Subject: Tool-less Cat6 keystone jack

Hello,

We supply network installers, who end hundreds of cables in ceilings and behind racks. Punch-down tools get lost or leave poor joints, so we want an unshielded Cat6 RJ45 keystone jack that is wired and closed by hand. Reopening it for rework may take a pocket screwdriver. We expect to sell 500,000 a year, as a middle-priced product.

It must snap into a keystone opening of 14.7 x 19.3 mm in panels 1.5 to 1.6 mm thick, with a face of 14.5 x 16.0 mm. A finger must release it, with less than 20 N. Closed, it may measure 45 mm from face to cable end, 21 mm across the row of ports and 30 mm in height, latch included. Mass is 15 g at most, because full panels are carried up ladders.

The cable is four-pair U/UTP with a jacket of 5.5 to 7.5 mm and solid wires of 23 to 24 AWG (copper 0.51 to 0.57 mm, about 1.0 mm over the insulation). Closing must take no more than 100 N from each side of the hand. A tug on the cable must not reach the wire joints, and nobody should be able to put it together the wrong way round.

The socket follows IEC 60603-7: it holds a latched plug against 49 N and lasts 750 matings. Near-end crosstalk loss must reach the Cat6 figures of 54 dB at 100 MHz and 46 dB at 250 MHz. For power over Ethernet, each contact must be rated for 1.5 A at 57 V, in surroundings of -10 to 60 °C. Plastics must be flame class V-0.

Your own moulding and stamping shop will make it. I understand that its dies cannot pierce a slot narrower than 0.8 of the sheet thickness, nor bend strip to an inside radius below twice its thickness.

Regards,
Product manager, installation supplies

**Design reasoning**

**Eight wires against one hand**

The hardest load comes once, at wiring. I allow 30 N to push each wire into an insulation displacement contact (IDC), a fork that cuts the insulation and grips the copper. Eight wires need 240 N. A cap pushed straight on by thumb would need all of that, against a limit of 100 N a side.

So a loose cap holds the wires, and two hinged wings drive it. Rounded bosses in the wings ride up sloping cams on the cap's back and push it forward 1.9 mm during roughly the last 20 degrees of the swing. The steepest flank rises 1.2 mm in 2.9 mm, or 22.5 degrees; friction of 0.3 adds 16.7. Each wing then needs 120 N x tan 39.2° = 98 N at the bosses, 16.5 mm from the hinge. Fingers at the rear end, 19 mm from the hinge, need about 85 N. A single wing would need twice that, 170 N. Two wings also let the hand pinch, so that the side thrusts cancel.

**Fitting between neighbouring ports**

The wires lie in two rows of four, on columns 12.55 mm apart. With the wings over them this makes 24.0 mm, too much for the 21 mm between ports. I therefore turn that direction upright, where 30 mm is free. Across the ports the wings measure 18.2 mm.

Length decides how the circuit board stands. Upright behind the socket, it takes 1.6 mm. Lying flat there, even its short side of 11.6 mm would stretch the jack from 40.9 to 50.9 mm, past the limit of 45.

**Cutting the insulation with a slot the die can pierce**

The IDCs are phosphor bronze, 0.4 mm thick and tinned. The slot must be much narrower than the copper, but the die stops at 0.32 mm. I set the blades at 45 degrees to the wire. A slit of 0.6 mm then leaves 0.6 cos 45° - 0.4 sin 45° = 0.14 mm along the wire, and the tines spring open on the copper. A blade square to the wire would need that 0.14 mm as its real slit.

Each wire should end 1.5 mm below the vee that leads into the slit. The tails are eyes of 1.16 mm pressed into plated 1.0 mm holes, so these eight joints need no solder.

**Springs for the plug, and crosstalk**

The eight spring contacts are 0.4 mm phosphor bronze in spring temper, with gold where the plug wipes. Each is a beam at 22 degrees, a loop and a leg. The loop's inside radius is 0.8 mm, exactly the shop's limit. A comb in the housing keeps the beams preloaded and apart; its grooves are 0.6 mm wide for 0.45 mm beams.

In an RJ45 plug, pair 3-6 straddles pair 4-5 and the two couple. With straight contacts throughout, the board would have to cancel everything. Instead pairs 1-2, 4-5 and 7-8 cross in their loops, one contact passing inside the other, so that the legs take back part of what the beams pick up. Small copper plates in the four-layer board are to cancel the rest; the model has only the bare board, without copper yet. This gives three forms: two straight contacts, three short cranked and three long cranked.

Their tails stand in three rows. In one row at 1.02 mm, holes of 0.8 mm would leave only 0.22 mm between them; in three rows the least is 0.56 mm.

**Bodies, hinges and catches**

The housing, IDC block and wings are PC-ABS V0. With all contacts at 1.5 A I expect a rise of 20 to 25 K, so about 85 °C in the hottest surroundings, where plain ABS has little margin. Walls are mostly near 1 mm. Plastic is about 8 g of the 10 g total, and walls twice as thick would pass 15 g.

Each wing turns on two 3.0 mm pins, snapped into closed sockets. The cap loads each pin with 60 N; I design for 70 N to cover side thrust. Two arms on the right wing drop behind ramps on the left one, and a small screwdriver lifts them again. The left wing carries a tongue to which the cable is tied, so that a tug goes into the shell.

A fixed ramp on the housing hooks over the front of one panel edge, and a sprung latch on the IDC block takes the other. The latch measures 19.5 mm over the fixed side, so the 19.3 mm opening keeps it slightly bent. A buffer ends its travel just after release.

**Tools for half a million**

At this volume each moulded piece earns its own steel mould.

- The housing parts on its middle plane, with one slide for the plug cavity and one for the contact room.
- The IDC block draws along the jack's axis, with one slide for the outside of the latch.
- Wings and cap need only two plates. All the cap's notches therefore open forward, and the wings' bosses are cored from outside.
- The contact holder is moulded round the eight legs, in PBT-GF30 V0 because it sits beside the soldering.
- Contacts and IDCs come from progressive dies, four million of each a year.

Strip and finished boards are bought in. Cable, tie and plug are the installer's.

**Assembly from the rear**

1. Mould the holder round the contacts.
2. Put the board over the tails and solder these one by one with a robot's iron. A solder wave would fill the press-fit holes.
3. Press in the IDCs.
4. Slide this unit into the housing.
5. Push on the IDC block until two housing tabs snap into its windows.
6. Snap in the wings.
7. Test the circuits and pack the jack with its loose cap.

**Check against the brief**

*Size:* met. Closed, it is 40.9 mm long, 18.2 mm across and 25.4 mm high over the latch barb. The face is 14.5 x 16.0 mm, and the panel gap of 1.7 mm takes both thicknesses.

*Mass:* met, at about 10 g.

*Closing force:* about 85 N a side with the fingers at the rear end, but over 100 N if they press less than 16.2 mm from the hinge. The wings need a grip mark behind that point, and the latch arms' snap must be added to the sum; to be tested.

*Panel release:* a latch 9.4 mm wide and 1.05 mm thick, bent 1.0 mm over 8.9 mm, needs about 9 N at the barb (3EId/L³, E = 2,400 MPa). Behind the panel a finger bears on the latch's stop, 6.6 mm from the bend, and needs about 15 N of the 20 N allowed. To be tested.

*Plug pull:* two shoulders share 49 N, each over 2.4 x 2.2 mm, or 4.6 MPa in shear, where PC-ABS yields near 29 MPa (0.58 x 50) at room temperature. Met at the shoulders by calculation; the panel stops and snap tabs that pass the pull on are to be tested.

*Cable:* partly met. The bore is 7.6 mm, but the key that stops wrong fitting leaves 6.45 mm beside it. Thicker jackets must be stripped back to the key. The tie leads a tug into the left wing; its hold on the jacket is to be tested.

*Wrong fitting:* met, by that key.

*Crosstalk:* estimated at 61 dB at 100 MHz and 48 dB at 250 MHz with a middling plug. At the ends of the plug's tolerance only about 0.4 dB remains, so the plates must be drawn and calculated for both ends, and I expect to trim them on first samples. To be tested.

*Flame class:* every moulded piece is of a V-0 grade, but such a rating holds only from a stated thickness up; to be confirmed for the thinnest walls.

*Both wire gauges, 750 matings, 1.5 A, 57 V and the temperature range:* to be tested.

*Cost:* not costed. Selective gold is likely to be the largest item.

**Weak spots still open**

- Play and give may take 0.85 mm from the wires' 1.5 mm, leaving 0.65 mm inside the slit. The grip on both gauges must be worked out there.
- The highest plug blades stress the loops to an estimated 705 MPa, so the strip must be ordered with a yield of at least 720 MPa. That leaves 2%, before fatigue: the loop must be eased or the strip be stronger.
- A plug at the low end of all its sizes gets only 0.65 to 0.8 N a contact, under the usual 1 N for gold; the preload must rise. That stresses the loops further, so both must be settled together.
- At 70 N the corners of the hinge ears and sockets just reach yield, with a very small set. They need more section.

design.py (build123d, millimetres) builds the pieces and their assembly, and ends with product, the parts list, where each made piece names the folder of its shop programs. Its other words: bodies: what moves as one, the first standing still; joins: how the copies of a body hold; joints: a tree, each at 0 in the pose drawn; after: joints that move first; holds_by: the pair that keeps a setting, or hand, or load; flexible: thin and springy; stops: copies that meet at the end of a range; order: each copy with the way it comes from, and how far; show: about six seconds of the product at work; beside: lies by the product; limbs: a latch, tab or flap that bends as part of its piece; yearly: how many are made in a year; spec: the ratings, loads, sizes and flows of such a product; tools: tool points with their payload.

FILE: design.py
"""Depths count from the jack's face toward the cable (-y)."""
from collections import namedtuple
from math import cos, radians, sin, tan

from build123d import *


DRAFT = 0.5
SLOPE = tan(radians(DRAFT))
WALL, PLAY, GAP, LAND = 1.05, 0.05, 0.1, 0.5
SNAP_PLAY = 0.15  # behind each catch and at faces that could meet first, so that it drops in at either end of the moulding tolerance

# Keystone snout and catches, for an opening of 14.7 x 19.3 in a panel of 1.5 to 1.6
FACE_W, FACE_H, FACE_R = 16.0, 14.5, 0.4
CATCH_H, PAD_X, PAD_END = 9.4, 10.4, 18.9
LATCH_X, LATCH_ROOT, LATCH_R, LATCH_BARB = 12.6, 19.6, 3.3, 0.8
PANEL_FRONT, PANEL_BACK, RAMP_START, RAMP_H, STOP_H = 8.2, 9.9, 5.0, 1.3, 0.9
LATCH_TIP, LATCH_TIP_T, LATCH_ROOT_T, LATCH_STOP_H = 6.2, 0.3, 1.4, 6.4
BUFFER_X, BUFFER_D, BUFFER_H = 10.3, 8.5, 4.0  # the latch meets it before the jack can shift off its fixed ramp

# Housing
BODY_X, BODY_H, BODY_START, SEAM = 9.1, 15.3, 11.0, 16.0
RIB_W, RIB_START, RIB_END, RIB_H = 5.2, 12.3, 13.7, 0.7
TONGUE_TIP, TONGUE_BASE, TONGUE_T, TAB_W, TAB_T, BARB_W, BARB_H = 4.4, 8.1, 0.8, 6.0, 1.05, 3.6, 0.4
TAB_Z = BODY_H / 2 - TONGUE_T - PLAY
PIVOT_X, PIVOT_D, KNUCKLE_R = 7.7, 15.0, 2.6
KNUCKLE_X, KNUCKLE_OUT, KNUCKLE_Z, KNUCKLE_WEB, KNUCKLE_END, TIE_END = 6.4, 9.75, 4.85, 0.8, 18.3, 17.6
PIN_D, PIN_H, PIN_PLAY, LANE_DEPTH, LANE_L, LANE_ANGLE = 3.0, 0.85, 0.2, 0.3, 4.4, 60  # each pin bears 70 N as the wires go in
LANE_X, LANE_Y = cos(radians(LANE_ANGLE)), sin(radians(LANE_ANGLE))

# RJ45 jack to IEC 60603-7
JACK_W, JACK_H, JACK_FLOOR, JACK_DEPTH = 11.9, 6.8, -2.5, 8.6
SLOT_W, SLOT_H, NOTCH_W, NOTCH_H, CATCH_D = 6.3, 1.5, 4.06, 3.7, 2.4
PITCH, NOSE_X = 1.02, 1.2
PIN_Z = [(3.5 - k) * PITCH for k in range(8)]
JACK_ROOF, STOP_END = JACK_FLOOR + JACK_H, JACK_DEPTH + WALL

# Contacts, preloaded under the comb. A middling plug's blade bends each beam 0.5 further, with 1.2 to 1.4 N
VOLTS, AMPS = 57, 1.5
STRIP_T, STRIP_W, BEAM_W, TAPER_X, TAPER_L, TAIL_OUT = 0.4, 0.65, 0.45, -2.8, 0.3, 0.8
LOOP_R, LOOP_X, LOOP_D, BEAM_ANGLE, BEAM_END = 1.0, -4.45, 2.6, 22, 10.3
CROSS_X, CROSS_RUN, CROSS_MITRE, CROSS_R, CRANK_D, ROW = -4.95, 0.9, 0.12, 0.8, 11.4, 0.9
TUNNEL_X, TUNNEL_D, TUNNEL_H, GROOVE, COMB_LEAD = -5.85, 1.3, 10.8, 0.6, 0.25
BEAM_SLOPE, LEG_X = tan(radians(BEAM_ANGLE)), LOOP_X - LOOP_R
BAR_X = LOOP_X + (LOOP_R + STRIP_T / 2) / cos(radians(BEAM_ANGLE)) + (STOP_END - LOOP_D) * BEAM_SLOPE
COMB_X = BAR_X - WALL

# Pairs 1-2, 4-5 and 7-8 cross in their loops, the short contact inside the long one, so that the legs cancel the crosstalk of the beams
Contact = namedtuple("Contact", "setback across row crank preload")
STRAIGHT, SHORT, LONG = Contact(0, 0, 0, 0, 2.5), Contact(1.0, PITCH, 1, 25, 0.8), Contact(0, -PITCH, 2, 60, 3)
CONTACTS = list(zip((LONG, SHORT, STRAIGHT) * 3, PIN_Z))
CONTACT_SPOTS = [(LEG_X + kind.row * ROW, z + kind.across) for kind, z in CONTACTS]

# Contact holder and board
HOLDER_LOW, HOLDER_HIGH, HOLDER_W, HOLDER_BASE, STAND_OFF, FOOT_W = -6.3, -2.6, 9.4, 4.4, 0.4, 0.6
BOARD_W, BOARD_H, BOARD_T, BOARD_R, WAIST_H, WAIST_L, LEDGE = 16.0, 11.6, 1.6, 0.5, 11.3, 8.2, 0.4
CONTACT_HOLE, IDC_HOLE = 0.8, 1.0
BOARD_D, HOLDER_D, HOLDER_X = SEAM - BOARD_T, BODY_START + WALL + GAP, LEG_X + ROW

# IDC block
BASE_END, COLUMN_END, COLUMN_IN, COLUMN_OUT, COLUMN_BREAK = 24.7, 30.4, 4.2, 8.35, 0.15
CHANNEL_W, FLOOR_D, STEP_D, WINDOW_W, WINDOW_D = 6.9, 20.2, 21.3, 5.1, 17.4
WIRE_SLOT, MOUTH_W, MOUTH_D = 1.5, 2.4, 0.9
KEY_T, KEY_END, MARK_L, MARK_W, MARK_D = 0.7, 30.0, 3.0, 0.35, 0.15
SLOT_END, POST_W, POST_T, TAB_ROOM = 26.3, 2.0, 1.2, 0.2
CELL, CELL_DRAFT, CELL_END, FUNNEL_END, FUNNEL_ANGLE = 2.7, 1.5, 23.5, 26.8, 20

# Insulation displacement contacts, for solid wire of 23 to 24 AWG
IDC_X, IDC_Z, IDC_SLANT, IDC_TIP, WIRE_FORCE = 6.4, (5.45, 2.4, -2.4, -5.45), 45, 29.5, 30
IDC_W, IDC_T, IDC_LAND, IDC_VEE = 2.4, 0.4, 0.45, 0.6
IDC_SLIT, SLIT_L, SLIT_R, WIRE_SEAT = 0.6, 6.4, 0.28, 27.4  # along the wire the slit is 0.14 wide, and the tines twist open to about 0.35
STEM_W, STEM_L, STEM_OFFSET, TAIL_W, TAIL_TIP, EYE_W, EYE_L = 2.0, 2.4, 0.85, 1.02, 0.45, 0.34, 1.7  # eye-of-needle press-fit tail
EYE_BOW = 0.08  # each leg as stamped; the plated hole, 1.0 +0.09 -0.06 to IEC 60352-5, presses it in
IDC_SPOTS = [(x, z) for x in (-IDC_X, IDC_X) for z in IDC_Z]
IDC_TURNS = [IDC_SLANT + 180 * turned for turned in (1, 0, 0, 0, 1, 1, 1, 0)]  # the tails stand clear of hinges and contacts
TAIL_SPOTS = [(x - STEM_OFFSET * cos(radians(turn)), z + STEM_OFFSET * sin(radians(turn))) for (x, z), turn in zip(IDC_SPOTS, IDC_TURNS)]

# Wings, from the pivot: x toward the cable end, y toward the outer wall
WING_H, CHEEK_Z, WING_L, WING_OUT, WING_R = 18.2, 8.0, 19.7, 4.3, 2.0
CHEEK_DRAFT, PIN_END = 1.5, BODY_H / 2 - PIN_H + GAP  # the cheeks thicken toward the outer wall
NECK_OUT, NECK_END, NECK_RUN, NECK_R = 3.25, 6.0, 1.2, 1.5
EAR_L, EAR_FOOT, EAR_BACK, EAR_R = 2.7, 1.6, 0.5, 1.2
LEFT_WINDOW, RIGHT_WINDOW, WINDOW_H = 4.4, 5.5, 9.7
BOSS_X, BOSS_NOSE, BOSS_KNEE, BOSS_R, BOSS_GAP, BOSS_EDGE = 16.5, 18.1, 3.0, 7.0, 8.2, 0.4
CABLE_R, LIP_L, LIP_T = 3.8, 0.5, 0.45
LIP_LEAD, REBATE_LEAD = 0.35, 0.25  # the rear lip finds its rebate whichever wing shuts first
SADDLE_L, SADDLE_START, FLANGE_L, FLANGE_R, FLANGE_EDGE = 6.2, 1.7, 0.8, 5.15, 0.3
SADDLE_T = 0.9  # the least wall for a face of this size
ARM_L, ARM_T, ARM_H, ARM_R, ARM_KNEE, ARM_ROOT, ARM_LEAD = 9.6, 2.1, 4.2, 1.8, 2.2, 6.6, 0.25
NUB_Z, NUB_W, NUB_H, NUB_AT, NUB_L, NUB_ROOM = 6.35, 1.2, 0.6, 6.1, 1.8, 0.3
MATE, WING_FRONT, WING_BACK = -PIVOT_X, RIB_END - PIVOT_D, WING_L - WALL

# Loose wire cap. The wings' bosses cam it 2 forward over 20 degrees: under 90 N on each wing press eight wires in with 30 N each
CAP_X, CAP_H, CAP_T, CAP_FRONT, RAIL_T, RAIL_PLAY = 10.7, 15.2, 1.05, 25.7, 1.15, 0.15
CAM_FLAT, CAM_X, CAM_DROP, CAM_FALL, CAM_START_R, CAM_R, CAM_Z, PLATE_X = 5.1, 7.8, 0.7, 1.9, 4.0, 20.0, 3.8, 7.2
INSULATION, WIRE_GRIP, NOTCH_MOUTH, STUFFER_T, BLADE_ROOM, BORE_OFFSET = 1.0, 0.9, 1.4, 1.3, 2.1, 0.8
CAP_BACK = PIVOT_D + BOSS_X
CAP_SIDE = CAP_BACK - CAM_FALL


def outline(*corners, mode=Mode.ADD):
    """Adds a polygon to the sketch; a third number rounds that corner."""
    face = Face(Wire.make_polygon([c[:2] for c in corners]))
    if face.normal_at().Z < 0:
        face = Face(Wire.make_polygon([c[:2] for c in reversed(corners)]))
    for x, y, radius in (c for c in corners if len(c) == 3):
        face = face.fillet_2d(radius, [face.vertices().sort_by_distance((x, y, 0))[0]])
    add(face, mode=mode)


def mirrored(*corners):
    """The corners of one side, and then those of the other."""
    return [*corners, *[(-x, *rest) for x, *rest in reversed(corners)]]


def span(x0, x1, y0, y1):
    """Adds a rectangle to the sketch, by its edges."""
    outline((x0, y0), (x1, y0), (x1, y1), (x0, y1))


def prism(x0, x1, height, start, end, z=0, draft=DRAFT, slant=0, mode=Mode.ADD):
    """A rectangle from x0 to x1 at the depth start, drawn with draft to the depth end."""
    with BuildPart() as bar:
        with BuildSketch():
            Rectangle(abs(x1 - x0), height)
        extrude(amount=abs(end - start), taper=draft)
    add(Pos((x0 + x1) / 2, -start, z) * Rot(Y=slant) * Rot(X=90 if end > start else -90) * bar.part, mode=mode)


def plug_room():
    """The RJ45 cavity with its two latch slots, cored from the face"""
    lean = SLOPE * JACK_DEPTH
    with BuildPart() as room:
        prism(JACK_FLOOR - lean, JACK_ROOF + lean, JACK_W + GAP, 0, JACK_DEPTH)
        prism(0, JACK_ROOF + SLOT_H, SLOT_W, 0, CATCH_D, draft=0)
        prism(0, JACK_ROOF + NOTCH_H, NOTCH_W, 0, CATCH_D, draft=0)
    return room.part


def board_outline(play=0):
    """Adds the board to the sketch: it has a waist for the housing's tabs"""
    side = [(WAIST_L / 2, WAIST_H / 2 + play), (WAIST_L / 2 + LAND, BOARD_H / 2 + play), (BOARD_W / 2 + play, BOARD_H / 2 + play, BOARD_R)]
    outline(*mirrored(*side, *[(x, -y, *rest) for x, y, *rest in reversed(side)]))


def contact_room():
    """What the housing is cored with from the rear"""
    side, height = BOARD_W / 2 - LEDGE, BOARD_H - 2 * LEDGE
    with BuildPart() as room:
        # The board's seat, and inside its ledges room for the tails and for the holder, which lies on a rib
        with BuildSketch(Plane.XZ.offset(BOARD_D)):
            board_outline(GAP)
        extrude(amount=FLOOR_D - BOARD_D)
        prism(-side, side, height, BOARD_D, HOLDER_D - GAP)
        prism(-BODY_X, HOLDER_LOW - PLAY, 2 * WALL, HOLDER_D - GAP, BOARD_D, mode=Mode.SUBTRACT)
        prism(TUNNEL_X, side, height, BOARD_D, STOP_END)
        # The tunnel in which legs and loops spring freely, open to the plug between two ledges
        prism(TUNNEL_X, JACK_FLOOR - WALL, TUNNEL_H, BOARD_D, TUNNEL_D)
        prism(TUNNEL_X, JACK_FLOOR + 3 * PLAY, 9 * PITCH, BOARD_D, TUNNEL_D)
        # Room for the plug's nose and tab, which leaves the catch shoulders
        prism(NOSE_X, BOARD_W / 2 + GAP, SLOT_W + 2 * GAP, BOARD_D, CATCH_D)
        prism(JACK_ROOF + WALL, side, height, BOARD_D, CATCH_D)
        # A comb in the plug's stop wall guides the beams and holds them preloaded; its grooves flare to gather them as they spring back
        prism(LOOP_X, COMB_X, 7 * PITCH + GROOVE + 2 * GAP, STOP_END, JACK_DEPTH, draft=0)
        with BuildSketch(Plane.ZX.offset(-STOP_END)):
            with Locations([(z, 0) for z in PIN_Z]):
                outline(*mirrored((GROOVE / 2 + GAP, COMB_X), (GROOVE / 2, COMB_X + COMB_LEAD), (GROOVE / 2, BAR_X)))
        extrude(amount=WALL)
    return room.part


def make_housing():
    left, top, clear = BODY_X - FACE_W, BODY_H / 2, BODY_X + GAP
    pivots = [(-PIVOT_X, -PIVOT_D), (PIVOT_X, -PIVOT_D)]
    with BuildPart() as housing:
        # Snout, body and hinge knuckles
        with BuildSketch():
            outline((left, 0, FACE_R), (left, -SEAM), (BODY_X, -SEAM), (BODY_X, 0, FACE_R))
        extrude(amount=FACE_H / 2, taper=DRAFT)
        with BuildSketch():
            outline(*mirrored((BODY_X, -BODY_START), (BODY_X, -PIVOT_D), (KNUCKLE_OUT, -PIVOT_D), (KNUCKLE_OUT, -KNUCKLE_END, LAND)))
        extrude(amount=top, taper=DRAFT)
        with BuildSketch():
            with Locations(pivots):
                Circle(KNUCKLE_R)
        extrude(amount=top, taper=DRAFT)
        with BuildSketch():
            outline(*mirrored((KNUCKLE_X - KNUCKLE_WEB, GAP - SEAM), (KNUCKLE_X, GAP - SEAM - KNUCKLE_WEB), (KNUCKLE_X, -FLOOR_D)))
        extrude(amount=top, mode=Mode.SUBTRACT)
        # The block's side walls pass inside the webs that tie the knuckles together
        with BuildSketch():
            span(0, PIVOT_X + KNUCKLE_R, -PIVOT_D, -TIE_END)
        extrude(amount=CATCH_H / 2, taper=DRAFT)
        prism(-clear, clear, 2 * KNUCKLE_Z, SEAM - GAP, FLOOR_D, draft=0, mode=Mode.SUBTRACT)
        prism(0, PAD_X, 2 * KNUCKLE_Z, TIE_END, FLOOR_D, draft=0, mode=Mode.SUBTRACT)
        # Fixed panel ramp, and the pad whose front is the panel stop; that is low, so that the jack can be tilted in
        with BuildSketch():
            outline((0, -RAMP_START), (left, -RAMP_START), (left - RAMP_H, LAND - PANEL_FRONT), (left - RAMP_H, -PANEL_FRONT), (0, -PANEL_FRONT))
            outline((0, -PANEL_BACK), (left - STOP_H, -PANEL_BACK), (-PAD_X, -BODY_START), (-PAD_X, -PAD_END), (-clear, -PAD_END), (-clear, -PIVOT_D), (0, -PIVOT_D))
        extrude(amount=CATCH_H / 2, taper=DRAFT)
        with BuildSketch():
            span(0, BUFFER_X, -BUFFER_D, -BUFFER_D - WALL)
        extrude(amount=BUFFER_H / 2, taper=DRAFT)
        # Rib that stops the closing wings, and the seat of the block's tongue
        with BuildSketch(Plane.XY.offset(top)):
            outline(*mirrored((TONGUE_TIP / 2, -RIB_START), (RIB_W / 2, -(RIB_START + RIB_END) / 2), (TONGUE_TIP / 2, -RIB_END)))
        extrude(amount=RIB_H)
        with BuildSketch(Plane.XY.offset(TAB_Z)):
            outline(*mirrored((TONGUE_TIP / 2, -RIB_END), (TONGUE_BASE / 2, -SEAM)))
        extrude(amount=top, mode=Mode.SUBTRACT)
        # Snap tab with its barb
        with BuildSketch(Plane.YZ):
            span(-BOARD_D, -FLOOR_D, TAB_Z - TAB_T, TAB_Z)
        extrude(amount=TAB_W / 2, both=True)
        with BuildSketch(Plane.YZ):
            catch = -WINDOW_D - SNAP_PLAY
            outline((catch, TAB_Z), (catch, TAB_Z + BARB_H), (catch - LAND, TAB_Z + BARB_H), (-FLOOR_D + LAND, TAB_Z))
        extrude(amount=BARB_W / 2, both=True)
        # Pin sockets. A ramp leads each pin in from the front, where the rim bears no load
        with BuildSketch(Plane.XY.offset(top)):
            with Locations(pivots):
                Circle((PIN_D + PIN_PLAY) / 2)
        extrude(amount=-PIN_H, mode=Mode.SUBTRACT)
        for s in (-1, 1):
            with BuildSketch(Plane((s * PIVOT_X, -PIVOT_D, top), x_dir=(s * LANE_X, LANE_Y, 0), z_dir=(LANE_Y, -s * LANE_X, 0))):
                outline((0, 0), (0, -LANE_DEPTH), (PIN_D / 2 + LAND, -LANE_DEPTH), (LANE_L, GAP - PIN_H), (2 * LANE_L, GAP - PIN_H), (2 * LANE_L, 0))
            extrude(amount=PIN_D / 2 + PLAY, both=True, mode=Mode.SUBTRACT)
        mirror(about=Plane.XY)
        add([plug_room(), contact_room()], mode=Mode.SUBTRACT)
    return housing.part


def blade_cell():
    """The room for a pair of blades, which ends in a funnel for each"""
    pitch = IDC_Z[0] - IDC_Z[1]
    with BuildPart() as cell:
        prism(-CELL, CELL, 2 * (pitch + CELL), SEAM, CELL_END, draft=0)
        for z in (-pitch / 2, pitch / 2):
            prism(-IDC_W / 2 - GAP, IDC_W / 2 + GAP, IDC_T + 2 * GAP, FUNNEL_END, CELL_END, z=z, draft=-FUNNEL_ANGLE, slant=IDC_SLANT)
        prism(-CELL / 2, CELL / 2, pitch + CELL, FLOOR_D - WALL, FUNNEL_END, draft=CELL_DRAFT, mode=Mode.INTERSECT)
    return cell.part


def blade_room():
    """What the block is cored with from the front"""
    cell = blade_cell()
    side, roof, floor = BODY_X - WALL, BODY_H / 2 - TONGUE_T, FLOOR_D - WALL
    slit, corner = TAB_T + PLAY + TAB_ROOM, KNUCKLE_X - 3 * PLAY
    with BuildPart() as room:
        prism(-side, side, 2 * roof, SEAM, floor)
        for s in (-1, 1):
            # A slit takes the tab and lets the wall above it spring; a post holds the board on its ledges
            prism(-side, side, slit, SEAM, FLOOR_D, z=s * (roof - slit / 2))
            prism(s * (side - POST_W), s * BODY_X, POST_T, floor, SEAM, mode=Mode.SUBTRACT)
            # A cell for each pair of blades, and a corner for each knuckle
            add([Pos(x, 0, s * (IDC_Z[0] + IDC_Z[1]) / 2) * cell for x in (-IDC_X, IDC_X)])
            with BuildSketch(Plane.XY.offset(s * (KNUCKLE_Z - GAP))):
                end = -KNUCKLE_END - 3 * PLAY
                outline((corner - KNUCKLE_WEB + GAP, -SEAM), (corner, GAP - SEAM - KNUCKLE_WEB), (corner, end), (PAD_X, end), (PAD_X, -SEAM))
                mirror(about=Plane.YZ)
            extrude(amount=s * (WING_H / 2 - KNUCKLE_Z))
    return room.part


# The panel latch's inner face, from its root to its tip
LATCH_INSIDE = [(BODY_X - WALL / 2, LATCH_ROOT_T - LATCH_ROOT), (LATCH_X - WALL - PLAY, LATCH_ROOT_T - LATCH_ROOT, LATCH_R - WALL), (LATCH_X - WALL + PLAY, -LATCH_TIP)]


def make_idc_block():
    top, barb = BODY_H / 2, LATCH_X + LATCH_BARB
    with BuildPart() as block:
        # Base, stepped down to two columns with the channel between them
        prism(-BODY_X, BODY_X, BODY_H, SEAM, COLUMN_END)
        for x0, x1 in ((-PAD_X, -COLUMN_OUT), (-COLUMN_IN, COLUMN_IN), (COLUMN_OUT, PAD_X)):
            prism(x0, x1, WING_H, COLUMN_END, BASE_END, mode=Mode.SUBTRACT)
        chamfer(block.faces().sort_by(Axis.Y)[:2].edges(), COLUMN_BREAK)
        prism(-CHANNEL_W / 2, CHANNEL_W / 2, WING_H, BASE_END, STEP_D, mode=Mode.SUBTRACT)
        prism(-TAB_W / 2 - GAP, TAB_W / 2 + GAP, BODY_H - 2 * TONGUE_T, STEP_D, FLOOR_D, draft=0, mode=Mode.SUBTRACT)
        # Key that lets the cap on one way only, and a groove in the opposite corner post
        prism(-COLUMN_IN - LAND, -CHANNEL_W / 2, KEY_T, BASE_END, KEY_END)
        prism(IDC_X - MARK_L / 2, IDC_X + MARK_L / 2, MARK_W, COLUMN_END, COLUMN_END - MARK_D, z=IDC_Z[0] + MOUTH_W / 2 + MARK_W, mode=Mode.SUBTRACT)
        # Tongues, and the windows that take the housing's barbs
        walls = [Plane.XY.offset(top - TONGUE_T), Plane.XY.offset(-top)]
        with BuildSketch(walls):
            outline(*mirrored((TONGUE_TIP / 2 - PLAY, -RIB_END - SNAP_PLAY), (TONGUE_BASE / 2 - 2 * GAP, -SEAM)))
        extrude(amount=TONGUE_T)
        with BuildSketch([wall.offset(-GAP) for wall in walls]):
            outline(*mirrored((WINDOW_W / 2, -WINDOW_D, FACE_R), (WINDOW_W / 2 + PLAY, -STEP_D)))
        extrude(amount=TONGUE_T + 2 * GAP, mode=Mode.SUBTRACT)
        # Panel latch with its barb and stop
        with BuildSketch():
            outline(*LATCH_INSIDE, (LATCH_INSIDE[-1][0] + LATCH_TIP_T, -LATCH_TIP), (barb, LAND - PANEL_FRONT), (barb, -PANEL_FRONT), (LATCH_X, -PANEL_FRONT),
                    (LATCH_X, -LATCH_ROOT, LATCH_R), (BODY_X - WALL / 2, -LATCH_ROOT))
        extrude(amount=CATCH_H / 2, both=True)
        with BuildSketch():
            span(LATCH_X, barb, -PANEL_BACK, -PANEL_BACK - WALL)
        extrude(amount=LATCH_STOP_H / 2, both=True)
        add(blade_room(), mode=Mode.SUBTRACT)
        # Wire slots with their mouths, crossed by the slanted blade pockets
        with BuildSketch(Plane.ZY):
            with Locations([(z, 0) for z in IDC_Z]):
                outline(*mirrored((MOUTH_W / 2, -COLUMN_END), (WIRE_SLOT / 2, MOUTH_D - COLUMN_END), (WIRE_SLOT / 2 - PLAY, -SLOT_END)))
        extrude(amount=BODY_X, both=True, mode=Mode.SUBTRACT)
        for x, z in IDC_SPOTS:
            prism(x - IDC_W / 2 - GAP, x + IDC_W / 2 + GAP, IDC_T + 2 * GAP, COLUMN_END, SLOT_END, z=z, slant=IDC_SLANT, mode=Mode.SUBTRACT)
    return block.part

def wing_room():
    """The inside of a wing, open toward the mating edge and the hinge."""
    hinge, neck, wall = BODY_X - PIVOT_X, NECK_OUT - WALL, WING_OUT - WALL
    with BuildPart() as room:
        with BuildSketch():
            outline((-PIVOT_X, MATE - LIP_L), (WING_BACK, MATE - LIP_L), (WING_BACK - SLOPE * (wall - MATE + LIP_L), wall, WING_R - WALL),
                    (NECK_END + NECK_RUN + LAND, wall, NECK_R), (NECK_END + LAND, neck, NECK_R), (hinge, neck, FACE_R), (hinge, WING_OUT), (-PIVOT_X, WING_OUT))
        extrude(amount=WING_H, both=True)
        prism(-WING_L, 2 * WING_L, 2 * CHEEK_Z, LIP_L - MATE, -WING_OUT, draft=CHEEK_DRAFT, mode=Mode.INTERSECT)
    return room.part


def wing_pockets(catches):
    """Cored from outside into the bosses, and on through the latch arms' roots to form their catches"""
    with BuildPart() as pockets:
        for z in (-NUB_Z, NUB_Z):
            prism(BOSS_X + WALL + PLAY, WING_L if catches else WING_BACK, NUB_W + 2 * NUB_ROOM, -WING_OUT, BOSS_KNEE, z=z)
            if catches:
                prism(WING_L - LAND, WING_L + NUB_H + NUB_ROOM, NUB_W + 2 * NUB_ROOM, -WING_OUT, NUB_AT + SNAP_PLAY - MATE, z=z)
    return pockets.part


def wing_shell(window, lip):
    """Cheeks with ears and pins, outer wall with its window, rear wall with two bosses. The inner skin ends at a lip, or at a rebate if lip < 0."""
    edge = MATE - lip
    with BuildPart() as shell:
        with BuildSketch():
            outline((WING_FRONT + PLAY, MATE + 3 * PLAY), (0, MATE), (WING_L, MATE), (WING_L - SLOPE * (WING_OUT - MATE), WING_OUT, WING_R),
                    (NECK_END + NECK_RUN, WING_OUT, NECK_R), (NECK_END, NECK_OUT, NECK_R), (-EAR_BACK, NECK_OUT, EAR_R), (-EAR_L, 0, EAR_R), (WING_FRONT, -EAR_FOOT))
        extrude(amount=WING_H, both=True)
        prism(-WING_L, 2 * WING_L, WING_H, -MATE, -WING_OUT, mode=Mode.INTERSECT)
        if lip > 0:
            with BuildSketch():
                outline((WING_FRONT + PLAY, MATE + LAND), (WING_FRONT + PLAY, edge + 3 * PLAY, LAND), (0, edge), (WING_BACK + LIP_T - LIP_LEAD, edge),
                        (WING_BACK + LIP_T, MATE), (WING_BACK + LIP_T, MATE + LAND))
            extrude(amount=CHEEK_Z + LIP_T, both=True)
        else:
            with BuildSketch():
                outline((-EAR_L, MATE), (WING_BACK + LIP_T + GAP + REBATE_LEAD, MATE), (WING_BACK + LIP_T + GAP, edge), (-EAR_L, edge))
            extrude(amount=CHEEK_Z + LIP_T + GAP, both=True, mode=Mode.SUBTRACT)
        add(wing_room(), mode=Mode.SUBTRACT)
        prism(0, window, WINDOW_H, 0, -WING_OUT, draft=0, mode=Mode.SUBTRACT)
        # Bosses that cam the wire cap home
        with BuildPart():
            with BuildSketch():
                outline((WING_BACK + GAP, edge), (BOSS_NOSE, edge, 1.5 * BOSS_EDGE), (BOSS_X + PLAY, -BOSS_KNEE, BOSS_R), (BOSS_X - PLAY, WING_OUT - LAND), (WING_BACK, WING_OUT - LAND))
            extrude(amount=CHEEK_Z + GAP, both=True)
            prism(0, 2 * WING_L, BOSS_GAP, LIP_L - MATE, -WING_OUT, mode=Mode.SUBTRACT)
            fillet([e for e in edges() if abs(e.center().Z) < CHEEK_Z and e.center().X < WING_BACK - GAP and e.bounding_box().size.Z < GAP and e.center().Y < WING_OUT - WALL], BOSS_EDGE)
        # Hinge pins
        for s in (-1, 1):
            with BuildSketch(Plane.XY.offset(s * CHEEK_Z)):
                Circle(PIN_D / 2)
            extrude(amount=s * (PIN_END - CHEEK_Z))
            chamfer(shell.edges().filter_by(GeomType.CIRCLE).sort_by_distance((0, 0, s * PIN_END))[0], GAP)
    return shell.part


def cable_room():
    """The half round that the cable lies in, through the rear wall and the saddle."""
    with BuildPart() as room:
        with BuildSketch(Plane.YZ.offset(BOSS_X)):
            with Locations((MATE, 0)):
                Circle(CABLE_R)
            span(MATE - LIP_L, MATE, -CABLE_R, CABLE_R)
        extrude(amount=2 * SADDLE_L)
    return room.part


def make_left_wing():
    end, out = WING_L + SADDLE_L, CABLE_R + SADDLE_T
    with BuildPart() as wing:
        add(wing_shell(LEFT_WINDOW, -LIP_L - SNAP_PLAY))
        # Saddle for the cable, with a flange that keeps the tie on
        with BuildPart():
            with BuildSketch(Plane.XY.shift_origin((0, MATE, 0))):
                outline((WING_L - LAND, 0), (end, 0), (end, FLANGE_R, FLANGE_EDGE), (end - FLANGE_L, FLANGE_R, FLANGE_EDGE), (end - FLANGE_L, out),
                        (WING_L + FLANGE_L, out), (WING_L - LAND, FLANGE_R))
            revolve(axis=Axis((0, MATE, 0), (1, 0, 0)))
            split(bisect_by=Plane.ZX.offset(MATE + SADDLE_START))
        add(cable_room(), mode=Mode.SUBTRACT)
        add(wing_pockets(catches=False), mode=Mode.SUBTRACT)
        # Ramps that the latch arms drop behind
        with BuildSketch([Plane.XY.offset(z) for z in (-NUB_Z, NUB_Z)]):
            y = MATE + NUB_AT
            outline((WING_L - GAP, y), (WING_L + NUB_H, y), (WING_L + NUB_H, y - LAND), (WING_L - GAP, y - NUB_L))
        extrude(amount=NUB_W / 2, both=True)
    return wing.part


def make_right_wing():
    top, tip, root = WING_H / 2, MATE - ARM_L, MATE + ARM_ROOT + ARM_KNEE
    with BuildPart() as wing:
        add(wing_shell(RIGHT_WINDOW, LIP_L))
        add(cable_room(), mode=Mode.SUBTRACT)
        # Latch arms: side view, cut to the plan with its lead-in
        with BuildPart():
            with BuildSketch(Plane.YZ.offset(WING_BACK)):
                back, ahead = SLOPE * (root - MATE), SLOPE * ARM_L
                outline((root, top - back), (MATE, top), (tip, top - ahead, ARM_R), (tip, top - ARM_H + ahead, ARM_R), (MATE, top - ARM_H), (root, top - ARM_H + back))
            extrude(amount=2 * ARM_T)
            with BuildSketch():
                outline((WING_L - LAND, root), (WING_L - LAND, MATE), (WING_L + PLAY, MATE), (WING_L + PLAY + ahead, MATE - NUB_AT - LAND), (WING_L + ARM_LEAD, tip),
                        (WING_L + ARM_T - ARM_LEAD, tip, FACE_R), (WING_L + ARM_T, MATE), (WING_L + ARM_T - PLAY, MATE + ARM_KNEE, ARM_H),
                        (WING_L - PLAY, MATE + ARM_ROOT, ARM_H), (WING_L - GAP, root))
            extrude(amount=top, mode=Mode.INTERSECT)
            mirror(about=Plane.XY)
        add(wing_pockets(catches=True), mode=Mode.SUBTRACT)
    return wing.part


def cap_blank():
    """The cap's outside: its back falls away at 15 to 22 degrees in four cams, on which the bosses ride in line with the blades."""
    with BuildPart() as blank:
        with BuildSketch():
            outline(*mirrored((CAP_X, -CAP_SIDE), (CAM_X, CAM_DROP - CAP_BACK, CAM_R), (CAM_FLAT, -CAP_BACK, CAM_START_R)))
        extrude(amount=CAP_H / 2, both=True)
        with BuildSketch():
            outline(*mirrored((CAP_X, -CAP_SIDE), (CAP_X, -CAP_BACK, RAIL_T)))
        extrude(amount=CAM_Z, both=True)
        prism(-CAP_X, CAP_X, CAP_H, CAP_SIDE, CAP_FRONT)
    return blank.part


def make_wire_cap():
    """Drawn where it sits on the block when the wings are shut"""
    plate, seat, inner, outer = CAP_BACK - CAP_T, WIRE_SEAT + INSULATION / 2, COLUMN_IN - RAIL_PLAY - RAIL_T, COLUMN_OUT + RAIL_PLAY
    with BuildPart() as cap:
        add(cap_blank())
        # Rooms for the columns and for the pairs leave four rails round the cable hole
        for s in (-1, 1):
            prism(s * (inner + RAIL_T), s * (outer + PLAY), WING_H, CAP_FRONT, plate, mode=Mode.SUBTRACT)
            # Windows where the cams would leave the back too thin
            for z in (-CAP_H / 2, CAP_H / 2):
                for x, start in ((PLATE_X, CAM_Z), (CAM_FLAT + LAND, IDC_Z[0] + STUFFER_T - 2 * GAP)):
                    prism(s * x, s * outer, CAP_H - 2 * start, plate, CAP_BACK, z=z, draft=0, mode=Mode.SUBTRACT)
        prism(-inner, inner, CAP_H - 2 * RAIL_T, CAP_FRONT, plate, mode=Mode.SUBTRACT)
        # A stuffer astride each blade, and the notches that grip the wires
        for x, z in IDC_SPOTS:
            prism(x - (IDC_X - inner - LAND), x + (IDC_X - inner - LAND), STUFFER_T, CAP_BACK, seat, z=z)
            prism(x - BLADE_ROOM / 2, x + BLADE_ROOM / 2, MOUTH_W, seat, IDC_TIP + 2 * GAP, z=z, mode=Mode.SUBTRACT)
        with BuildSketch(Plane.ZY):
            with Locations([(z, 0) for z in IDC_Z]):
                outline(*mirrored((NOTCH_MOUTH / 2, -CAP_FRONT), (WIRE_GRIP / 2, -CAP_FRONT - LAND), (WIRE_GRIP / 2, -seat)))
        extrude(amount=CAP_X, both=True, mode=Mode.SUBTRACT)
        # The cable's bore opens the left inner rail for the block's key; the right one stays whole, so the cap goes on one way only
        with BuildSketch(Plane.XZ.offset(CAP_BACK)):
            with Locations((-BORE_OFFSET, 0)):
                Circle(CABLE_R)
        extrude(amount=CAP_FRONT - CAP_BACK, taper=-DRAFT, mode=Mode.SUBTRACT)
        add(cap_blank(), mode=Mode.INTERSECT)
    return cap.part


def loop_centre(kind):
    """A loop that is set back moves up along the beam, so that all beams lie in one plane."""
    return LOOP_X + kind.setback * BEAM_SLOPE, LOOP_D + kind.setback


def contact_edge(kind, side):
    """One edge of leg, loop and beam, as (x, z) seen from the face."""
    start = CROSS_X + side * CROSS_MITRE * kind.across / PITCH
    wide, narrow = side * STRIP_W / 2, side * BEAM_W / 2
    crossing = [(start, kind.across + wide, CROSS_R), (start + CROSS_RUN, wide, CROSS_R)] if kind.across else []
    return [(TUNNEL_X, kind.across + wide), *crossing, (TAPER_X, wide), (TAPER_X + TAPER_L, narrow), (NOSE_X, narrow)]


def spring_contact(kind):
    """Beam, loop, leg, crank and tail of a contact"""
    (x, depth), row, angle = loop_centre(kind), LEG_X + kind.row * ROW, radians(kind.crank)
    leg, bend = x - LOOP_R, LOOP_R * tan(angle / 2) - CRANK_D
    with BuildPart() as contact:
        with BuildSketch():
            with BuildLine():
                loop = JernArc((leg, -depth), (0, 1), LOOP_R, BEAM_ANGLE - 180)
                PolarLine(loop @ 1, (BEAM_END + (loop @ 1).Y) / cos(radians(BEAM_ANGLE)), direction=loop % 1)
            trace(line_width=STRIP_T)
        extrude(amount=2 * PITCH, both=True)
        with BuildSketch(Plane.XZ):
            outline(*contact_edge(kind, 1), *reversed(contact_edge(kind, -1)))
        extrude(amount=SEAM, mode=Mode.INTERSECT)
        with BuildSketch(Plane.XY.offset(kind.across)):
            with BuildLine():
                crank = [(leg, bend + (row - leg) / tan(angle)), (row, bend)] if kind.crank else []
                FilletPolyline((leg, -depth), *crank, (row, -SEAM - TAIL_OUT), radius=LOOP_R) if crank else Line((leg, -depth), (row, -SEAM - TAIL_OUT))
            trace(line_width=STRIP_T)
        extrude(amount=STRIP_W / 2, both=True)
        with BuildSketch(Plane.ZY.shift_origin((0, 0, kind.across))):
            for s in (-1, 1):
                outline((s * STRIP_W / 2, STAND_OFF - BOARD_D), (s * BEAM_W / 2, -BOARD_D), (s * BEAM_W / 2, -BASE_END), (s * STRIP_W / 2, -BASE_END))
        extrude(amount=BODY_X, mode=Mode.SUBTRACT)
    return contact.part


def make_straight_contact():
    return spring_contact(STRAIGHT)


def make_short_cranked_contact():
    return spring_contact(SHORT)


def make_long_cranked_contact():
    return spring_contact(LONG)


def make_contact_holder():
    """Moulded round the eight legs, of a resin that bears the soldering; two feet keep it off the pads"""
    side, rear = HOLDER_W / 2, STAND_OFF - BOARD_D
    with BuildPart() as holder:
        with BuildSketch(Plane.ZY.offset(-HOLDER_X)):
            outline(*mirrored((side, -HOLDER_D), (side, -BOARD_D), (side - FOOT_W, -BOARD_D), (side - FOOT_W, rear)))
        extrude(amount=HOLDER_HIGH - HOLDER_X, both=True, taper=DRAFT)
        # The corners leave room for the anvil under the IDCs' tails
        with BuildSketch(Plane.ZX):
            outline(*mirrored((HOLDER_BASE / 2, HOLDER_LOW), (side, HOLDER_X - LAND), (side, HOLDER_HIGH)))
        extrude(amount=-SEAM, mode=Mode.INTERSECT)
        for x, z in CONTACT_SPOTS:
            prism(x - STRIP_T / 2, x + STRIP_T / 2, STRIP_W, CRANK_D, BOARD_D, z=z, draft=0, mode=Mode.SUBTRACT)
    return holder.part


def idc_corners():
    """The blade's outline, its slit with the cutting vee, and its eye, from the board (y = 0) to the tips. Broad shoulders stand on the board."""
    tip, x, r, mid = IDC_TIP - SEAM, IDC_W / 2, IDC_T / 2, -BOARD_T / 2
    stem = mirrored((STEM_W / 2, STEM_L, r), (STEM_W / 2, 0, r), (TAIL_W / 2, 0), (TAIL_W / 2 + EYE_BOW, mid, EYE_L), (TAIL_W / 2, -BOARD_T, r),
                    (TAIL_TIP / 2, -BOARD_T - TAIL_OUT, r))
    blade = [(STEM_OFFSET + u, *rest) for u, *rest in stem] + mirrored((-x, STEM_L + x, r), (-x, tip, r))
    slit = mirrored((x - IDC_LAND, tip + IDC_T), (x - IDC_LAND, tip), (IDC_SLIT / 2, tip - IDC_VEE, r), (IDC_SLIT / 2, tip - SLIT_L, SLIT_R))
    eye = mirrored((EYE_W / 2, mid + EYE_L / 2, EYE_W / 2), (EYE_W / 2 + EYE_BOW, mid, EYE_L), (EYE_W / 2, mid - EYE_L / 2, EYE_W / 2))
    return blade, slit, [(STEM_OFFSET + u, *rest) for u, *rest in eye]


def make_idc():
    blade, slit, eye = idc_corners()
    with BuildPart() as idc:
        with BuildSketch():
            outline(*blade)
            outline(*slit, mode=Mode.SUBTRACT)
            outline(*eye, mode=Mode.SUBTRACT)
        extrude(amount=IDC_T)
    return idc.part


def make_circuit_board():
    """It stands upright between the housing's tabs"""
    with BuildPart() as board:
        with BuildSketch():
            board_outline()
            for spots, drill in ((CONTACT_SPOTS, CONTACT_HOLE), (TAIL_SPOTS, IDC_HOLE)):
                with Locations(spots):
                    Circle(drill / 2, mode=Mode.SUBTRACT)
        extrude(amount=BOARD_T)
    return board.part


MID = WING_H / 2
LATCH_KNEE, LATCH_BEND, ARM_BEND, ARM_LIFT = SEAM + WALL, 8.5, 7, 4.5  # the latch lets go at 6.5 degrees and meets its buffer at 8.5; the arms let go at their lift
CAP_REST = (-20.2, 0.6)

if __name__ == "__main__":
    jack = Pos(0, 0, MID)
    idc, straight, short, long = make_idc(), make_straight_contact(), make_short_cranked_contact(), make_long_cranked_contact()
    assembly = Compound(children=[
        jack * make_housing(),  # Housing-1
        jack * make_idc_block(),  # IDC block-1
        jack * Pos(-PIVOT_X, -PIVOT_D) * Rot(Y=180) * make_left_wing(),  # Left wing-1
        jack * Pos(PIVOT_X, -PIVOT_D) * make_right_wing(),  # Right wing-1
        jack * make_contact_holder(),  # Contact holder-1
        jack * Plane.XZ.offset(BOARD_D).location * make_circuit_board(),  # Circuit board-1
        *[jack * Pos(Z=z) * long for z in PIN_Z[0::3]],  # Long cranked contact
        *[jack * Pos(Z=z) * short for z in PIN_Z[1::3]],  # Short cranked contact
        *[jack * Pos(Z=z) * straight for z in PIN_Z[2::3]],  # Straight contact
        *[jack * Pos(x, -SEAM, z) * Rot(Y=turn) * Rot(Z=180) * Pos(Z=-IDC_T / 2) * idc for (x, z), turn in zip(IDC_SPOTS, IDC_TURNS)],  # IDC
        Pos(*CAP_REST, CAP_BACK) * Rot(Z=90) * Rot(X=90) * make_wire_cap(),  # Wire cap-1
    ])

IDCS = [f"IDC-{k}" for k in range(1, 9)]
SPRINGS = [f"{name} contact-{k}" for k in (1, 2, 3) for name in ("Long cranked", "Short cranked", "Straight")][:8]
ARMS = {"upper arm": NUB_Z, "lower arm": -NUB_Z}
LIFTED, LATCHED = dict.fromkeys(ARMS, ARM_LIFT), dict.fromkeys(ARMS, 0)

product = {
    "name": "Tool-less Cat6 keystone jack",
    "yearly": 500000,
    "pieces": {
        "Housing": {"folder": "housing", "material": "PC-ABS V0", "finish": "#ebebe1 plastic"},
        "IDC block": {"folder": "idc_block", "material": "PC-ABS V0", "finish": "#e8e8ec plastic"},
        "Left wing": {"folder": "left_wing", "material": "PC-ABS V0", "finish": "#d0d1c0 plastic"},
        "Right wing": {"folder": "right_wing", "material": "PC-ABS V0", "finish": "#d0d1c0 plastic"},
        "Wire cap": {"folder": "wire_cap", "material": "PC V0", "finish": "#e8e8ec plastic"},
        "Contact holder": {"folder": "contact_holder", "material": "PBT-GF30 V0", "finish": "#ebebe1 plastic"},
        "Circuit board": {"folder": "circuit_board", "material": "FR4", "finish": "green plastic"},
        "Straight contact": {"folder": "straight_contact", "material": "phosphor bronze", "finish": "gold", "flexible": True},
        "Short cranked contact": {"folder": "short_cranked_contact", "material": "phosphor bronze", "finish": "gold", "flexible": True},
        "Long cranked contact": {"folder": "long_cranked_contact", "material": "phosphor bronze", "finish": "gold", "flexible": True},
        "IDC": {"folder": "idc", "material": "phosphor bronze", "finish": "tin"},
    },
    "bodies": {"jack": ["Housing-1"], "left wing": ["Left wing-1"], "right wing": ["Right wing-1"]},
    "joins": [["IDC block-1", "Housing-1", "snap"], ["Left wing-1", "Housing-1", "snap"], ["Right wing-1", "Housing-1", "snap"],
              *[["Contact holder-1", copy, "overmould"] for copy in SPRINGS], *[[copy, "Circuit board-1", "solder"] for copy in SPRINGS],
              *[[copy, "Circuit board-1", "press"] for copy in IDCS]],
    "joints": [
        # Open, both wings swing free; shut, the latch holds the left one as well as the right
        {"name": "left", "type": "hinge", "on": "jack", "moves": "left wing", "at": [-PIVOT_X, -PIVOT_D, MID], "axis": [0, 0, 1], "range": [0, 90], "holds_by": "hand"},
        {"name": "right", "type": "hinge", "on": "jack", "moves": "right wing", "at": [PIVOT_X, -PIVOT_D, MID], "axis": [0, 0, -1], "range": [0, 90],
         "after": {"left": 90, **LIFTED}, "holds_by": ["Right wing-1", "Left wing-1"]},
    ],
    "limbs": [
        {"name": "panel latch", "of": "IDC block-1", "box": [[PAD_X + LAND, -LATCH_KNEE, -MID], [FACE_W, 0, MID]],
         "at": [LATCH_X - WALL / 2, -LATCH_KNEE, MID], "axis": [0, 0, 1], "range": [0, LATCH_BEND]},
        *[{"name": name, "of": "Right wing-1", "box": [[WING_L - 2 * GAP, MATE - ARM_L - WALL, z - ARM_H], [WING_L + 2 * ARM_T, MATE - GAP, z + ARM_H]],
           "at": [PIVOT_X + WING_L + ARM_T / 2, MATE - PIVOT_D - GAP, MID + z], "axis": [0, 0, 1], "range": [0, ARM_BEND]}
          for name, z in ARMS.items()],
    ],
    "stops": [{"joint": "left", "at": 0, "between": ["Left wing-1", "Housing-1"]}, {"joint": "left", "at": 90, "between": ["Left wing-1", "Housing-1"]},
              {"joint": "right", "at": 0, "between": ["Right wing-1", "Housing-1"]}, {"joint": "right", "at": 90, "between": ["Right wing-1", "Left wing-1"]},
              {"joint": "panel latch", "at": LATCH_BEND, "between": ["panel latch", "Housing-1"]}],
    "beside": ["Wire cap-1"],
    "order": [
        {"put": ["Housing-1"]},
        {"group": "contact unit", "steps": [
            {"put": SPRINGS[0::3] + SPRINGS[2::3]},
            {"put": SPRINGS[1::3], "from": [BEAM_SLOPE, -1, 0], "travel": 17},  # laid into the holder's mould along the beams
            {"put": ["Contact holder-1"], "from": [0, -1, 0], "travel": 6},
            {"put": ["Circuit board-1"], "from": [0, -1, 0], "travel": 4},  # a robot's iron solders the eight tails one by one, so that the IDCs' holes stay open
            {"put": IDCS, "from": [0, -1, 0], "travel": 4}]},
        {"put": ["@contact unit"], "from": [0, -1, 0], "travel": 20},
        {"put": ["IDC block-1"], "from": [0, -1, 0], "travel": 25},
        *[{"put": [wing], "path": [[6 * s * LANE_X, 6 * LANE_Y, 0], [9 * s, 0, 0]]} for wing, s in (("Left wing-1", -1), ("Right wing-1", 1))],
        {"put": ["Wire cap-1"], "from": [0, 0, 1], "travel": 20},
    ],
    "show": [{"move": {"left": 68, "right": 68}, "seconds": 1.6}, {"move": {"left": 86, "right": 86}, "seconds": 1.4}, {"move": {"left": 90, "right": 90, **LIFTED}, "seconds": 0.6},
             {"move": LATCHED, "seconds": 0.4}, {"move": {"panel latch": LATCH_BEND}, "seconds": 1}, {"move": {"panel latch": 0}, "seconds": 1}],

    "spec": {"mates": [["Housing-1", "keystone jack"], ["Housing-1", "RJ45 jack"]],
             "swap": {"pull": [0, -1, 0], "grip": "Right wing-1", "release": "panel latch", "tools": False},  # both wings are gripped, shut
             "loads": [{"on": "Housing-1", "newtons": 49, "way": [0, 1, 0], "at": [JACK_ROOF + SLOT_H + LAND, -CATCH_D, MID + SLOT_W / 2 - LAND]},  # a pull on the plug
                       {"on": "IDC-1", "newtons": WIRE_FORCE, "way": [0, 1, 0], "at": [-IDC_X, IDC_VEE - IDC_TIP, MID + IDC_Z[0]]},  # a wire going in
                       {"on": "Right wing-1", "newtons": 2 * WIRE_FORCE, "way": [1, 0, 0], "at": [PIVOT_X + BOSS_X, -PIVOT_D, MID + IDC_Z[0]]}],  # the cap on one of the four bosses
             "amps": dict.fromkeys([IDCS[0], *SPRINGS[:3]], AMPS), "volts": VOLTS, "grams": 10},
}
